We sell garden taps to plumbing merchants and want our own hose bibb: a hand-operated tap on a house wall with a hose screwed to it.
Installers complain of hoses that kink at the tap and of knuckles scraped on the wall.

1. Volume is 200,000 a year. Aim for a factory cost under US$4.00.
2. One version must fit a female 1/2-14 NPT fitting and also solder onto half-inch copper tube (15.88 mm outside).
3. The outlet takes standard 3/4-11.5 NH hose couplings with a flat washer.
4. On a level pipe, the hose must leave pointing 20 to 40 degrees below level.
5. At least 15 mm must stay free between the handle and the wall in every handle position, even if the pipe fitting is flush with the wall.
6. It must throttle and hold any setting. Shut to fully open takes three turns at most.
7. A wet hand must shut it tight with 1.5 N m or less.
8. It passes at least 20 L/min for 1 bar of pressure loss.
9. It works on 8.6 bar (125 psi) mains, and the body holds 20 bar on test.
10. It survives a 200 N tug on the hose in any direction, and 6 N m from a hard hand at either end of travel.
11. It lives outdoors, with water up to 70 °C. It serves watering, not drinking.
12. Worn seals must be replaceable with the tap on its pipe, using common hand tools.
13. Mass is 220 g at most, for freight and metal cost.

# The design

Three needs pull on the layout: the hose must leave downward, the fingers need room at the wall, and one inlet must serve two kinds of pipe. The loads are modest except for two. A 200 N tug on the hose bends the whole tap about its inlet, and a hard hand puts 6 N m into parts that need only 1.5 N m.

**Throttling, and room for the knuckles**

A quarter-turn ball valve is the first alternative. It opens quickly, but its whole range lies within 90 degrees, its soft seats wear when it stands half open, and its body must be split to renew them. I choose a screw-down valve: a rubber washer on a threaded stem, closing on a raised seat. The washer comes out through the top with the body still on its pipe.

I point the outlet 30 degrees below level, the middle of the permitted band. The stem stands square to the outlet, so it leans 30 degrees away from the wall. The wall decides this. With the inlet screwed 15.4 mm into a flush fitting, the wall stands 22.6 mm behind the point where the stem and inlet axes cross. A stem square to the pipe, with a 54 mm handle, would reach back 27 mm and strike it. Leaning, the handle's centre, 43.7 mm up the stem, moves out by 43.7 × sin 30° = 22 mm. Its tip then reaches only 2 mm behind the crossing, which leaves 20 mm for the fingers.

**Flow, lift and thread**

The seat bore is the narrowest section. At 1 bar, water would leave an ideal hole at 14 m/s. I assume half of that flow for the bends. A 7 mm bore then gives 16 L/min and fails; 9 mm has 64 mm² and gives about 27 L/min.

The washer's screw head hangs 3.1 mm below the seat's face when shut, so I lift the stem 6 mm, which draws the head 2.9 mm clear. A 5/8-10 stub Acme thread does this in 6 / 2.54 = 2.4 turns; 16 threads an inch would need 3.8. The lead angle is 3 degrees, against 8.5 degrees of friction angle at a coefficient of 0.15, so water cannot turn the stem.

The price aim settles how the stem is held. A separate bonnet would add a large machined piece, a threaded joint and a seal. I cut the stem's thread directly into the neck of the body. The washer's cup must then pass through that thread: it is 14.2 mm across and the thread's bore is 14.4 mm.

**One body, three ends**

The body is sand-cast brass CC754S. Stainless steel would cost more to cast and to cut, and because the water is not for drinking I can use leaded, free-cutting brass. Hot forging would give a denser body but cannot form the chambers above and below the dividing wall. A sand core can. The inlet, outlet and stem axes all lie in the parting plane, as do two corners of the spanner hexagon. Cast walls are 2.5 mm. Another millimetre over roughly 3,000 mm² of cast surface would add about 25 g and use up the mass margin.

After casting, each end is turned and threaded. The seat and the stem thread are cut in one clamping so that they stay in line. The seat's outer flank stays as cast, so its flat land is 1.3 mm wide and survives a core shift of 0.8 mm.

The inlet carries the pipe thread outside and a 15.95 mm solder cup inside. Both sizes are standard, and they leave only about 0.9 mm under the first thread root. At 20 bar the hoop stress there is 2 × 15.95 / (2 × 0.9) = 18 MPa. Taken at the nipple's end, the hose tug acts 54 mm from the bottom of the cup: 200 N × 54 mm = 10.8 N m on a section modulus of about 270 mm³, or 40 MPa. I take 80 MPa as yield for the cast alloy, which leaves room for the extra lever of the hose's coupling. The pipe thread is 17.3 mm long, which includes a spare turn for pointing the outlet downward.

The hose nipple is 9 mm long with 7.6 mm of full thread, about 3.4 turns, and its flat end seals on the coupling's washer.

**Keeping water off the handle**

A nitrile packing ring sits on top of the neck. Under it, a 1.2 mm stainless washer lies flush in a recess and keeps the rubber out of the stem's thread. A hexagonal nut with a sloping roof squeezes the ring by 0.55 mm. The ring's 676 mm³ then fill the space, and the nut has about 1 mm of travel left to take up wear.

The stem's collar meets the stainless washer at full opening, which keeps the stem captive. This stop is backed by rubber. With friction of 0.15, 6 N m becomes about 2.4 kN; over the washer's 159 mm² that is 15 MPa in the packing. A full gland leaves the rubber little room to move, but a metal stop would be stiffer. I keep the rubber because the nut must stay free to tighten, but this stop is not yet proven: whether the packing extrudes through the 0.1 mm gap between shank and nut must be worked out. If it does, the gland needs a close-fitting metal ring under the roof.

**Stem, handle and small parts**

The stem is turned from C360 bar, because nearly every surface on it is round. The packing nut is cut from 23 mm hexagon bar of the same alloy. Both are tumbled. The two rubber parts are nitrile: the packing is moulded to its cone, and the flat seat washer is cut from sheet. The stainless washer is stamped.

For the handle I consider plated zinc die casting, which should be cheaper. Our die casting takes sections only up to 6 mm, and I want solid 9 mm ends for wet fingers. I therefore forge it in brass CW617N. It needs no plating, but it costs mass and some money. The ends' centres are 45 mm apart, so 1.5 N m needs 33 N at each.

Two brass M4 pan-head screws are bought. The one in the seat washer bears on rubber, so it has a nylon locking patch.

**Assembly**

The seat washer and its screw go onto the stem. The stem is greased and screwed into the neck until it seats. The stainless washer, packing and nut follow, and the nut is tightened to 1.5 N m. The handle and its screw go on last. Each tap is tested under pressure, first shut, then open with the outlet capped. Before soldering, the installer must take out the stem and packing, or the heat will spoil the rubber.

**Check against the brief**

1. Cost: not costed; every piece must be priced at 200,000 a year before release. The single casting without a bonnet, free-cutting bar, stamped washers and bought screws serve it; the forged handle works against it.
2. Inlet: met, with the thread and the cup on one spigot.
3. Outlet: met, 26.99 mm across with 11.5 threads an inch.
4. Hose angle: met, 30 degrees.
5. Wall clearance: met, 20 mm at the worst handle position, shut.
6. Throttling and turns: met, 2.4 turns with a self-locking thread.
7. Closing torque: estimated at 1.1 N m, but not shown by a sum; the friction of thread, seat washer and packing is still to be added up, and the total to be tested.
8. Flow: estimated at 27 L/min, to be tested.
9. Pressure: 18 MPa at the thinnest pipe-thread wall on test, so the strength is there. The neck is also thin, about 1.1 mm beside the stainless washer. Tightness is to be tested.
10. Hose tug: met, 40 MPa at the inlet. Hard hand: to be tested at both ends. Open, it loads the packing; shut, it crushes the seat washer until the cup meets the seat's flank 1.4 mm further down. The stress this puts in the cup's 0.75 mm rim and in the dividing wall has to be calculated first.
11. Outdoors at 70 °C: brass, stainless steel and nitrile suit it; ageing of the rubber and dezincification of the brass are to be tested. If the brass fails, the wetted pieces need a resistant alloy.
12. Service: met, with an adjustable spanner on the 23 mm nut and a cross-head screwdriver.
13. Mass: about 199 g by volume, so met, but with little to spare.

design.py (build123d, millimetres) builds the pieces and their assembly, and ends with product, the parts list, where each made piece names the folder of its shop programs. Its other words: bodies: what moves as one, the first standing still; joints: a tree, each at 0 in the pose drawn; holds_by: the pair that keeps a setting, or hand, or load; stops: copies that meet at the end of a range; order: each copy with the way it comes from, and how far; show: about six seconds of the product at work; stands: false if it is held, hung or bolted down; mounted: what a wall, door or bench holds; yearly: how many are made in a year; spec: the ratings, loads, sizes and flows of such a product; lead: screwed in along its way.

FILE: design.py
"""No-kink brass hose bibb with a tee handle: 1/2 inch pipe or solder inlet, 3/4 inch hose outlet. It is drawn shut."""
from math import ceil, cos, radians, sin, tan

from build123d import *


# Body: the origin is where the inlet's axis meets the stem's; the stem lies along Z, the spout along Y
LEAN = 30  # of the stem from upright, and of the spout from level
WALL = 2.5
BLEND, CHAMFER = 2, 0.4
SLOPE = tan(radians(30))  # of corner chamfers and cast shoulders
BELLY_D = 27
BELLY_AT, BELLY_END_D, ROOM_END_D = 2, 22, 16  # its middle, and its end at the hexagon outside and inside
HEX_AF, HEX_CORNER_R, HEX_LAND_D, HEX_CHAMFER = 23, 3, 22.6, 3
HEX_BACK, HEX_FACE, INLET_END = 12, 18, 38  # along the inlet
PIPE_D, PIPE_TIP_D, PIPE_PITCH, PIPE_TAPER = 21.34, 20.72, 25.4 / 14, 1 / 16  # 1/2-14 NPT, ASME B1.20.1
PIPE_THREAD, PIPE_CHAMFER = 17.3, 1.2  # lengths: the standard's 13.56, a turn to point the spout and a turn of run-out
CUP_D, CUP_DEPTH = 15.95, 12.7  # solder cup for 1/2 inch copper tube, ASME B16.18
THROAT_D = 15
PASSAGE_D, CORE_D = 12.5, 11.5  # cored: the spout, and inlet and neck before drilling
NECK_D, NECK_SHOULDER, SHOULDER_R = 22, 23.2, 0.6
RELIEF_D, RELIEF_Z, RELIEF_W = 19.4, 24.2, 1.5  # turned band under the nut's thread, which lets the nut run on
NECK_TOP, NECK_CHAMFER, CHAMBER_TOP, CHAMBER_R = 30, 0.6, 15, 1
NUT_THREAD, NUT_PITCH = 20.64, 25.4 / 28  # 13/16-28 UN
STEM_THREAD, STEM_PITCH, STEM_MINOR, ACME = 15.88, 25.4 / 10, 14.4, 29  # 5/8-10 stub Acme, ASME B1.8
ROOT_PLAY, BACKLASH, THREAD_LEAD = 0.1, 0.1, 0.8  # of that thread, and the chamfer at its mouth
SEAT_BORE, SEAT_D = 9, 12.2  # the raised seat is narrower than its washer, and its cast flank leaves a flat land if the core shifts
SEAT_Z, SEAT_RISE, SEAT_BREAK = 7.5, 1, 0.3
SPOUT_Z, SPOUT_END = 9.5, 28  # the spout's height and length
HOSE_D, HOSE_PITCH = 26.99, 25.4 / 11.5  # 3/4-11.5 NH, ASME B1.20.7
NIPPLE_LENGTH, HOSE_CHAMFER = 9, 1.4
MOUTH_D, MOUTH_DEPTH = 19.8, 8  # the flat end round the mouth seals on the hose's washer
FLANK_PLAY = 0.08  # comes off the pitch diameter of the straight male threads when they are cut

# Seals and screws
SEAL_D, SEAL_T, SEAL_HOLE = 12.7, 4, 4.2  # seat washer: the diameter of trade size 00
SUPPORT_D, SUPPORT_T, SUPPORT_HOLE = 17, 1.2, 9.3
PACKING_D, PACKING_HOLE, PACKING_LAND = 18, 8.6, 1.4  # free sizes; on the shank it swells to 18.2 and still passes the nut's thread
SQUEEZE, PACKING_SQUEEZE = 0.5, 0.55  # of the seat washer, and of the packing's whole cone
SCREW_D, SCREW_PITCH, HEAD_D, HEAD_H = 4, 0.7, 8, 3.1  # ISO 7045 M4
SEAT_SCREW, HANDLE_SCREW = 10, 8  # lengths
CROSS_W, CROSS_DEPTH = 0.9, 2.2
TAP_DRILL, TAP_DEPTH, DRILL_DEPTH = 3.3, 8.5, 10.6
PLAY = 0.2  # of clearance holes and recesses

# Packing nut
NUT_AF, NUT_CORNER_D, NUT_LAND_D, NUT_FLAT_H = 23, 25.3, 22.6, 5.9
NUT_Z, NUT_TURN, NUT_MOUTH_D = 25.8, 8, 21
NUT_H, NUT_CONE = 10.2, 35
NUT_BORE, NUT_THREAD_DEPTH, ROOF_RIM, ROOF_CONE = 19.7, 5.1, 5.8, 25

SPAN, HUB_D, TIP_D, ARM_TAPER, ARM_BLEND = 54, 14, 9, 6.5, 1.5
HANDLE_Z, HUB_BELOW, RECESS_D = 43.7, 3.8, 10.2
HUB_ABOVE, HEAD_SEAT, RECESS_DEPTH, DRAFT = 5, 3.8, 1, 5
SOCKET, SOCKET_R, SOCKET_MOUTH = 7.1, 1.1, 9.6  # the countersunk mouth leads the square in
WEB, WEB_HOLE = 1.5, 4.5  # the screw clamps the web onto the stem's end

# Stem, in the body's heights
SHANK_D = 9
LIFT, COLLAR_H, COLLAR_CHAMFER = 6, 7, 1
HOLDER_D, HOLDER_DEPTH, HOLDER_BACK = 14.2, 2.5, 1.5  # cup of the seat washer
SQUARE, SQUARE_H = 7, 5.7  # its shoulder stands clear of the hub
SQUARE_D, SHANK_LEAD = 8.4, 0.6  # the square's corners pass through the packing, and a cone leads it onto the shank

FLOOR_Z = SEAT_Z - SEAT_RISE  # top of the dividing wall
LEDGE_Z = NECK_TOP - SUPPORT_T
ROOF_SLOPE = tan(radians(ROOF_CONE))
ROOF_TOP = ROOF_RIM + (NUT_BORE - SHANK_D - PLAY) / 2 * ROOF_SLOPE
SEAL_Z = SEAT_Z - SQUEEZE
HOLDER_Z = SEAL_Z + SEAL_T
STEM_FOOT = HOLDER_Z - HOLDER_DEPTH
STEM_TOP = HANDLE_Z + HEAD_SEAT - WEB
SHANK_TOP = STEM_TOP - SQUARE_H
COLLAR_TOP = LEDGE_Z - LIFT
COLLAR_FOOT = COLLAR_TOP - COLLAR_H
PIPE_CONE = (PIPE_D - PIPE_TIP_D) / PIPE_TAPER
NIPPLE_BACK = SPOUT_END - NIPPLE_LENGTH
INLET = Axis((0, 0, 0), (0, -cos(radians(LEAN)), -sin(radians(LEAN))))
SPOUT = Axis((0, 0, SPOUT_Z), (0, 1, 0))
UPRIGHT = (Align.CENTER, Align.CENTER, Align.MIN)


def through(axis):
    """The plane for a half section: x is the radius, y runs along the axis."""
    return Plane(axis.position, (1, 0, 0), Vector(1, 0, 0).cross(axis.direction))


def half_section(axis, *points):
    with BuildSketch(through(axis)) as sketch:
        Polygon(*points, align=None)
    return sketch.sketch


def acme_groove(inside):
    """The radius of the stem thread's root and the groove's width there, in the neck or on the collar."""
    root = STEM_THREAD / 2 + ROOT_PLAY if inside else STEM_MINOR / 2 - ROOT_PLAY
    depth = abs(root - (STEM_THREAD + STEM_MINOR) / 4)
    return root, STEM_PITCH / 2 + (0 if inside else BACKLASH) - 2 * depth * tan(radians(ACME / 2))


def acme_turns(inside, first, last):
    """Whole turns of that groove, between those two heights."""
    root, width = acme_groove(inside)
    depth = (STEM_THREAD - STEM_MINOR) / 2 + 2 * ROOT_PLAY
    mouth, wide = root - depth if inside else root + depth, width + 2 * depth * tan(radians(ACME / 2))
    with BuildPart() as turn:
        with BuildLine():
            Helix(STEM_PITCH, STEM_PITCH, root)
        with BuildSketch(Plane.XZ):
            Polygon((root, -width / 2), (mouth, -wide / 2), (mouth, wide / 2), (root, width / 2), align=None)
        sweep(is_frenet=True)
    return [Pos(0, 0, first + n * STEM_PITCH) * turn.part for n in range(ceil((last - first) / STEM_PITCH))]


def belly_section(ball_d, end_d):
    """A ball that narrows toward the inlet."""
    with BuildSketch(through(INLET)) as sketch:
        with BuildLine():
            ball = CenterArc((0, BELLY_AT), ball_d / 2, -90, 90)
            side = TangentArc(ball @ 1, (end_d / 2, HEX_BACK), tangent=ball % 1)
            Polyline(side @ 1, (0, HEX_BACK + end_d / 2), ball @ 0)
        make_face()
    return sketch.sketch


def hexagon(face):
    """The spanner hexagon up to that face, its corners chamfered at both ends."""
    flat, land, drop = HEX_AF / 2, HEX_LAND_D / 2, HEX_CHAMFER * SLOPE
    with BuildPart() as part:
        with BuildSketch(Plane(INLET.position, (1, 0, 0), INLET.direction).offset(HEX_BACK - drop)) as sketch:
            RegularPolygon(flat, 6, major_radius=False, rotation=30)
            fillet(sketch.vertices(), HEX_CORNER_R)
        extrude(amount=INLET_END - HEX_BACK)
        revolve(half_section(INLET, (0, HEX_BACK - drop), (flat - HEX_CHAMFER, HEX_BACK - drop), (flat + HEX_CHAMFER, HEX_BACK + drop),
                             (land + HEX_CHAMFER, face - drop), (land, face), (0, face)), INLET, mode=Mode.INTERSECT)
    return part.part


def body_shell():
    """The cast outside between the three turned ends: belly, neck and spout, blended."""
    tube = PASSAGE_D / 2 + WALL
    flare = NIPPLE_BACK - (HOSE_D / 2 - tube) * SLOPE
    with BuildPart() as shell:
        revolve(belly_section(BELLY_D, BELLY_END_D), INLET)
        Cylinder(NECK_D / 2, NECK_SHOULDER, align=UPRIGHT)
        fillet(shell.edges(Select.NEW), BLEND)
        fillet(shell.edges().sort_by(Axis.Z)[-1], SHOULDER_R)
        with BuildSketch(through(SPOUT)) as spout:
            Polygon((0, 0), (tube, 0), (tube, flare), (HOSE_D / 2, NIPPLE_BACK), (0, NIPPLE_BACK), align=None)
            fillet(spout.vertices().sort_by_distance((tube, flare))[0], BLEND)
        revolve(axis=SPOUT)
        fillet(shell.edges(Select.NEW), BLEND)
    return shell.part


def waterway():
    """The cored rooms over and under the dividing wall, and their passages to the three ends."""
    bore, core, room, mouth = PASSAGE_D / 2, CORE_D / 2, NECK_D / 2 - WALL, SPOUT_END - MOUTH_DEPTH
    with BuildPart() as upper:
        with BuildSketch(through(SPOUT)) as spout:
            Polygon((0, 0), (bore, 0), (bore, mouth - (MOUTH_D / 2 - bore) * SLOPE), (MOUTH_D / 2, mouth),
                    (MOUTH_D / 2, SPOUT_END), (0, SPOUT_END), align=None)
            fillet(spout.vertices().filter_by_position(Axis.Y, room, mouth), BLEND)
        revolve(axis=SPOUT)
        with BuildSketch(Plane.YZ):  # the dividing wall falls away toward the spout
            Polygon((0, 0), (room + FLOOR_Z, 0), (room, FLOOR_Z), (0, FLOOR_Z), align=None)
        extrude(amount=bore + WALL, both=True, mode=Mode.SUBTRACT)
        with BuildSketch(Plane.XZ) as chamber:
            Polygon((0, FLOOR_Z), (room, FLOOR_Z), (room, CHAMBER_TOP), (core, CHAMBER_TOP + room - core),
                    (core, NECK_TOP), (0, NECK_TOP), align=None)
            fillet(chamber.vertices().group_by(Axis.X)[-1], CHAMBER_R)
        revolve(axis=Axis.Z)
        with Locations((0, 0, FLOOR_Z)):  # raised seat
            Cone(SEAT_D / 2 + SEAT_RISE * SLOPE, SEAT_D / 2, SEAT_RISE, align=UPRIGHT, mode=Mode.SUBTRACT)
    with BuildPart() as lower:
        revolve(belly_section(BELLY_D - 2 * WALL, ROOM_END_D), INLET)
        split(bisect_by=Plane.XY.offset(FLOOR_Z - WALL), keep=Keep.BOTTOM)
        fillet(lower.faces().filter_by(Plane.XY).edges(), BLEND)
        revolve(half_section(INLET, (0, HEX_BACK), (core, HEX_BACK), (core, INLET_END), (0, INLET_END)), INLET)
    return upper.part + lower.part


def make_body():
    pipe, tip, cup, hose, neck = PIPE_D / 2, PIPE_TIP_D / 2, CUP_D / 2, HOSE_D / 2, NUT_THREAD / 2
    minor, ledge = STEM_MINOR / 2, (SUPPORT_D + PLAY) / 2
    with BuildPart() as body:
        add(body_shell())
        add(hexagon(HEX_FACE))
        # threaded ends: pipe spigot, hose nipple, neck
        revolve(half_section(INLET, (0, HEX_FACE), (pipe, HEX_FACE), (pipe, INLET_END - PIPE_CONE),
                             (tip + PIPE_CHAMFER * PIPE_TAPER / 2, INLET_END - PIPE_CHAMFER), (tip - PIPE_CHAMFER, INLET_END), (0, INLET_END)), INLET)
        revolve(half_section(SPOUT, (0, NIPPLE_BACK), (hose, NIPPLE_BACK), (hose, SPOUT_END - HOSE_CHAMFER),
                             (hose - HOSE_CHAMFER, SPOUT_END), (0, SPOUT_END)), SPOUT)
        revolve(half_section(Axis.Z, (0, CHAMBER_TOP), (neck, CHAMBER_TOP), (neck, RELIEF_Z), (RELIEF_D / 2, RELIEF_Z),
                             (RELIEF_D / 2, RELIEF_Z + RELIEF_W), (neck, RELIEF_Z + RELIEF_W + (NUT_THREAD - RELIEF_D) / 2 * SLOPE),
                             (neck, NECK_TOP - NECK_CHAMFER * SLOPE), (neck - NECK_CHAMFER, NECK_TOP), (0, NECK_TOP)), Axis.Z)
        add(waterway(), mode=Mode.SUBTRACT)
        # throat and solder cup
        revolve(half_section(INLET, (0, HEX_BACK), (THROAT_D / 2, HEX_BACK), (THROAT_D / 2, INLET_END - CUP_DEPTH), (cup, INLET_END - CUP_DEPTH),
                             (cup, INLET_END - CHAMFER), (cup + CHAMFER, INLET_END), (0, INLET_END)), INLET, mode=Mode.SUBTRACT)
        # seat bore, stem thread and the support washer's ledge
        revolve(half_section(Axis.Z, (0, 0), (SEAT_BORE / 2, 0), (SEAT_BORE / 2, SEAT_Z - SEAT_BREAK),
                             (SEAT_BORE / 2 + SEAT_BREAK, SEAT_Z), (0, SEAT_Z)), Axis.Z, mode=Mode.SUBTRACT)
        revolve(half_section(Axis.Z, (0, CHAMBER_TOP), (minor, CHAMBER_TOP), (minor, LEDGE_Z - THREAD_LEAD * SLOPE), (minor + THREAD_LEAD, LEDGE_Z),
                             (ledge, LEDGE_Z), (ledge, NECK_TOP), (0, NECK_TOP)), Axis.Z, mode=Mode.SUBTRACT)
        for groove in acme_turns(True, COLLAR_FOOT - 1.5 * STEM_PITCH, LEDGE_Z):
            add(groove, mode=Mode.SUBTRACT)
    return body.part


def make_stem():
    shank, collar, holder, end = SHANK_D / 2, STEM_THREAD / 2, HOLDER_D / 2, SQUARE_D / 2
    with BuildPart() as stem:
        revolve(half_section(Axis.Z, (0, HOLDER_Z), (SEAL_D / 2, HOLDER_Z), (SEAL_D / 2, STEM_FOOT), (holder, STEM_FOOT),
                             (holder, HOLDER_Z + HOLDER_BACK), (shank, HOLDER_Z + HOLDER_BACK), (shank, COLLAR_FOOT),
                             (collar - COLLAR_CHAMFER, COLLAR_FOOT), (collar, COLLAR_FOOT + COLLAR_CHAMFER),
                             (collar, COLLAR_TOP - COLLAR_CHAMFER), (collar - COLLAR_CHAMFER, COLLAR_TOP), (shank, COLLAR_TOP),
                             (shank, SHANK_TOP - SHANK_LEAD), (end, SHANK_TOP), (end, STEM_TOP - CHAMFER), (end - CHAMFER, STEM_TOP), (0, STEM_TOP)), Axis.Z)
        for groove in acme_turns(False, COLLAR_FOOT - STEM_PITCH, COLLAR_TOP):
            add(groove, mode=Mode.SUBTRACT)
        with BuildSketch(Plane.XY.offset(SHANK_TOP)):  # drive square
            Circle(SHANK_D)
            Rectangle(SQUARE, SQUARE, mode=Mode.SUBTRACT)
        extrude(amount=SQUARE_H, mode=Mode.SUBTRACT)
        for axis in (Axis((0, 0, HOLDER_Z), (0, 0, 1)), Axis((0, 0, STEM_TOP), (0, 0, -1))):  # tapped holes
            revolve(half_section(axis, (0, 0), (SCREW_D / 2, 0), (SCREW_D / 2, TAP_DEPTH), (TAP_DRILL / 2, TAP_DEPTH),
                                 (TAP_DRILL / 2, DRILL_DEPTH), (0, DRILL_DEPTH + 0.3 * TAP_DRILL)), axis, mode=Mode.SUBTRACT)
    return stem.part


def make_packing_nut():
    flat, corner, thread, hole = NUT_AF / 2, NUT_CORNER_D / 2, NUT_THREAD / 2, (SHANK_D + PLAY) / 2
    cone, land, lead = tan(radians(NUT_CONE)), NUT_LAND_D / 2, (NUT_MOUTH_D - NUT_THREAD) / 2
    with BuildPart() as nut:
        with BuildSketch():
            RegularPolygon(flat, 6, major_radius=False)
        extrude(amount=NUT_H)
        revolve(half_section(Axis.Z, (thread + lead, 0), (land, 0), (corner, (corner - land) * SLOPE),
                             (corner, NUT_FLAT_H - (corner - flat) * cone), (flat - (NUT_H - NUT_FLAT_H) / cone, NUT_H), (hole, NUT_H),
                             (hole, ROOF_TOP), (NUT_BORE / 2, ROOF_RIM), (NUT_BORE / 2, NUT_THREAD_DEPTH), (thread, NUT_THREAD_DEPTH), (thread, lead)),
                Axis.Z, mode=Mode.INTERSECT)
    return nut.part


def handle_forging():
    ball, taper = TIP_D / 2, radians(ARM_TAPER)
    x, y = ball * cos(taper), SPAN / 2 - ball - ball * sin(taper)  # where an arm's cone meets its ball
    with BuildPart() as handle:
        with BuildSketch() as outline:
            with BuildLine():
                side = Line((x - y * tan(taper), 0), (x, y))
                end = TangentArc(side @ 1, (0, SPAN / 2), tangent=side % 1)
                Polyline(end @ 1, (0, 0), side @ 0)
            make_face()
            mirror(about=Plane.XZ)
            Circle(HUB_D / 2)
            split(bisect_by=Plane.YZ)
            fillet(outline.vertices().filter_by(lambda v: 0 < v.X and ball < abs(v.Y) < HUB_D), ARM_BLEND)
        revolve(axis=Axis.Y)
        with Locations((0, 0, -HUB_BELOW - HUB_D / 2), (0, 0, HUB_ABOVE + HUB_D / 2)):
            Box(HUB_D, HUB_D, HUB_D, mode=Mode.SUBTRACT)
        fillet(handle.faces().filter_by(Plane.XY).edges(), CHAMFER)
        with BuildSketch(Plane.XY.offset(-HUB_BELOW)):  # recess over the shank
            Circle(RECESS_D / 2)
        extrude(amount=RECESS_DEPTH, taper=DRAFT, mode=Mode.SUBTRACT)
        with BuildSketch(Plane.XY.offset(HEAD_SEAT)):  # recess for the screw's head
            Circle(HEAD_D / 2 + PLAY)
        extrude(amount=HUB_ABOVE, taper=-DRAFT, mode=Mode.SUBTRACT)
    return handle.part


def make_handle():
    with BuildPart() as handle:
        add(handle_forging())
        with BuildSketch(Plane.XY.offset(HEAD_SEAT - WEB)):  # square socket
            RectangleRounded(SOCKET, SOCKET, SOCKET_R)
        extrude(amount=-HUB_D, mode=Mode.SUBTRACT)
        with Locations((0, 0, RECESS_DEPTH - HUB_BELOW)):
            Cone(SOCKET_MOUTH / 2, 0, SOCKET_MOUTH / 2, align=UPRIGHT, mode=Mode.SUBTRACT)
        Hole(WEB_HOLE / 2)
    return handle.part


def make_packing():
    """Its free shape, a cone like the nut's roof. Squeezed, it spreads to the nut's bore and fills the gland, so it backs the open stop solidly."""
    outside, hole, tip = PACKING_D / 2, PACKING_HOLE / 2, PACKING_HOLE / 2 + PACKING_LAND
    rim = NUT_Z + ROOF_RIM + (NUT_BORE / 2 - outside) * ROOF_SLOPE - NECK_TOP + PACKING_SQUEEZE
    top = rim + (outside - tip) * ROOF_SLOPE
    with BuildPart() as packing:
        revolve(half_section(Axis.Z, (hole, 0), (outside, 0), (outside, rim), (tip, top), (hole, top)), Axis.Z)
    return packing.part


def washer(outside, hole, thickness):
    with BuildPart() as part:
        with BuildSketch():
            Circle(outside / 2)
            Circle(hole / 2, mode=Mode.SUBTRACT)
        extrude(amount=thickness)
    return part.part


def make_seat_washer():
    """Its free shape: the seat's rim and the screw's head sink into it."""
    return washer(SEAL_D, SEAL_HOLE, SEAL_T)


def make_support_washer():
    return washer(SUPPORT_D, SUPPORT_HOLE, SUPPORT_T)


def pan_screw(length):
    """Pan head screw, ISO 7045, its cross recess"""
    shank, head, rim = SCREW_D / 2, HEAD_D / 2, HEAD_H / 2
    with BuildPart() as screw:
        with BuildSketch(Plane.XZ):
            with BuildLine():
                Polyline((0, HEAD_H), (0, -length), (shank - CHAMFER, -length), (shank, CHAMFER - length), (shank, 0), (head, 0), (head, rim))
                TangentArc((0, HEAD_H), (head, rim), tangent=(1, 0))
            make_face()
        revolve(axis=Axis.Z)
        for plane in (Plane.XZ, Plane.YZ):
            with BuildSketch(plane):
                Polygon((-shank, HEAD_H), (-CROSS_W / 2, HEAD_H - CROSS_DEPTH), (CROSS_W / 2, HEAD_H - CROSS_DEPTH), (shank, HEAD_H), align=None)
            extrude(amount=CROSS_W / 2, both=True, mode=Mode.SUBTRACT)
    return screw.part


def make_seat_screw():
    return pan_screw(SEAT_SCREW)


def make_handle_screw():
    return pan_screw(HANDLE_SCREW)


# The valve as it hangs on a level pipe, the hose nipple's lowest edge at z = 0
POSE = Pos(0, 0, (SPOUT_END - HOSE_CHAMFER) * sin(radians(LEAN)) + (HOSE_D / 2 - SPOUT_Z) * cos(radians(LEAN))) * Rot(-LEAN, 0, 0)

if __name__ == "__main__":
    assembly = Compound(children=[
        POSE * make_body(),  # Body-1
        POSE * make_stem(),  # Stem-1
        POSE * Pos(0, 0, SEAL_Z) * make_seat_washer(),  # Seat washer-1
        POSE * Pos(0, 0, SEAL_Z + SQUEEZE) * Rot(180, 0, 0) * make_seat_screw(),  # Seat screw-1
        POSE * Pos(0, 0, LEDGE_Z) * make_support_washer(),  # Support washer-1
        POSE * Pos(0, 0, NECK_TOP) * make_packing(),  # Packing-1
        POSE * Pos(0, 0, NUT_Z) * Rot(0, 0, NUT_TURN) * make_packing_nut(),  # Packing nut-1
        POSE * Pos(0, 0, HANDLE_Z) * make_handle(),  # Handle-1
        POSE * Pos(0, 0, HANDLE_Z + HEAD_SEAT) * make_handle_screw(),  # Handle screw-1
    ])


def placed(axis, along):
    return list((POSE * Pos(axis.position + axis.direction * along)).position)


def thread(male, d, pitch, axis, start, end):
    return {"male": male, "d": d, "pitch": pitch, "from": list(axis.position + axis.direction * start), "to": list(axis.position + axis.direction * end)}


UP = [0, sin(radians(LEAN)), cos(radians(LEAN))]
DOWN = [-v for v in UP]
OPEN = 360 * LIFT / STEM_PITCH
RATED_BAR, TEST_BAR = 8.6, 20  # rated 125 psi
FULL_TORQUE, HOSE_PULL = 6, 200  # N m of a hand on the tee (1.5 seals it), N on the nipple

product = {
    "name": "No-kink brass hose bibb",
    "yearly": 200000,
    "pieces": {
        "Body": {"folder": "body", "material": "brass CC754S", "finish": "brass",
                 "threads": [thread(True, NUT_THREAD, NUT_PITCH, Axis.Z, NECK_TOP, RELIEF_Z + RELIEF_W),
                             thread(True, HOSE_D, HOSE_PITCH, SPOUT, SPOUT_END, NIPPLE_BACK),
                             thread(True, PIPE_D, PIPE_PITCH, INLET, INLET_END, INLET_END - PIPE_THREAD)]},
        "Stem": {"folder": "stem", "material": "brass C360", "finish": "brass"},
        "Packing nut": {"folder": "packing_nut", "material": "brass C360", "finish": "brass",
                        "threads": [thread(False, NUT_THREAD, NUT_PITCH, Axis.Z, 0, NUT_THREAD_DEPTH)]},
        "Handle": {"folder": "handle", "material": "brass CW617N", "finish": "brass"},
        "Packing": {"folder": "packing", "material": "rubber NBR", "finish": "black rubber"},
        "Seat washer": {"folder": "seat_washer", "material": "rubber NBR", "finish": "black rubber"},
        "Support washer": {"folder": "support_washer", "material": "stainless steel 304", "finish": "stainless steel"},
        "Seat screw": {"bought": f"ISO7045 M{SCREW_D}x{SEAT_SCREW} with nylon locking patch", "material": "brass", "finish": "brass"},
        "Handle screw": {"bought": f"ISO7045 M{SCREW_D}x{HANDLE_SCREW}", "material": "brass", "finish": "brass"},
    },
    "bodies": {"body": ["Body-1", "Support washer-1", "Packing-1", "Packing nut-1"],
               "stem": ["Stem-1", "Seat washer-1", "Seat screw-1", "Handle-1", "Handle screw-1"]},

    "joints": [{"name": "valve", "type": "screw", "on": "body", "moves": "stem", "at": placed(Axis.Z, COLLAR_TOP), "axis": UP,
                "pitch": STEM_PITCH, "range": [0, OPEN], "holds_by": ["Packing-1", "Stem-1"]}],
    # A hard hand lifts the support washer about 0.1 in its 1.2 recess against the full gland, and a worn seat washer can be followed 1.4 further down;
    # the range ends at sealing and at first touch
    "stops": [{"joint": "valve", "at": 0, "between": ["Seat washer-1", "Body-1"]},
              {"joint": "valve", "at": OPEN, "between": ["Stem-1", "Support washer-1"]}],
    "order": [
        {"put": ["Body-1"]},
        {"group": "stem", "steps": [{"put": ["Stem-1"]},
                                    {"put": ["Seat washer-1"], "from": DOWN, "travel": 10},
                                    {"put": ["Seat screw-1"], "from": DOWN, "travel": 15}]},
        {"put": ["@stem"], "from": UP, "travel": 30, "lead": STEM_PITCH, "at": placed(Axis.Z, COLLAR_TOP)},
        {"put": ["Support washer-1"], "from": UP, "travel": 25},
        {"put": ["Packing-1"], "from": UP, "travel": 25},
        {"put": ["Packing nut-1"], "from": UP, "travel": 25},
        {"put": ["Handle-1"], "from": UP, "travel": 15},
        {"put": ["Handle screw-1"], "from": UP, "travel": 15},
    ],
    "show": [{"move": {"valve": OPEN}, "seconds": 3}, {"move": {"valve": 0}, "seconds": 3}],
    "stands": False,
    "mounted": ["Body-1"],
    "spec": {
        "grams": 172,
        "mates": [["Body-1", "1/2 NPT"], ["Body-1", "3/4 GHT"]],  # GHT is the trade name of 3/4-11.5 NH
        "flows": [{"of": "water", "bar": RATED_BAR, "in": placed(INLET, HEX_FACE), "out": placed(SPOUT, NIPPLE_BACK - 2),
                   "open": {"valve": OPEN}, "shut": {"valve": 0}, "bore": 8}],
        "loads": [{"in": "Body-1", "bar": TEST_BAR}, {"joint": "valve", "newton_metres": FULL_TORQUE},
                  {"on": "Body-1", "newtons": HOSE_PULL, "way": [1, 0, 0], "at": placed(SPOUT, SPOUT_END)}],
    },
}
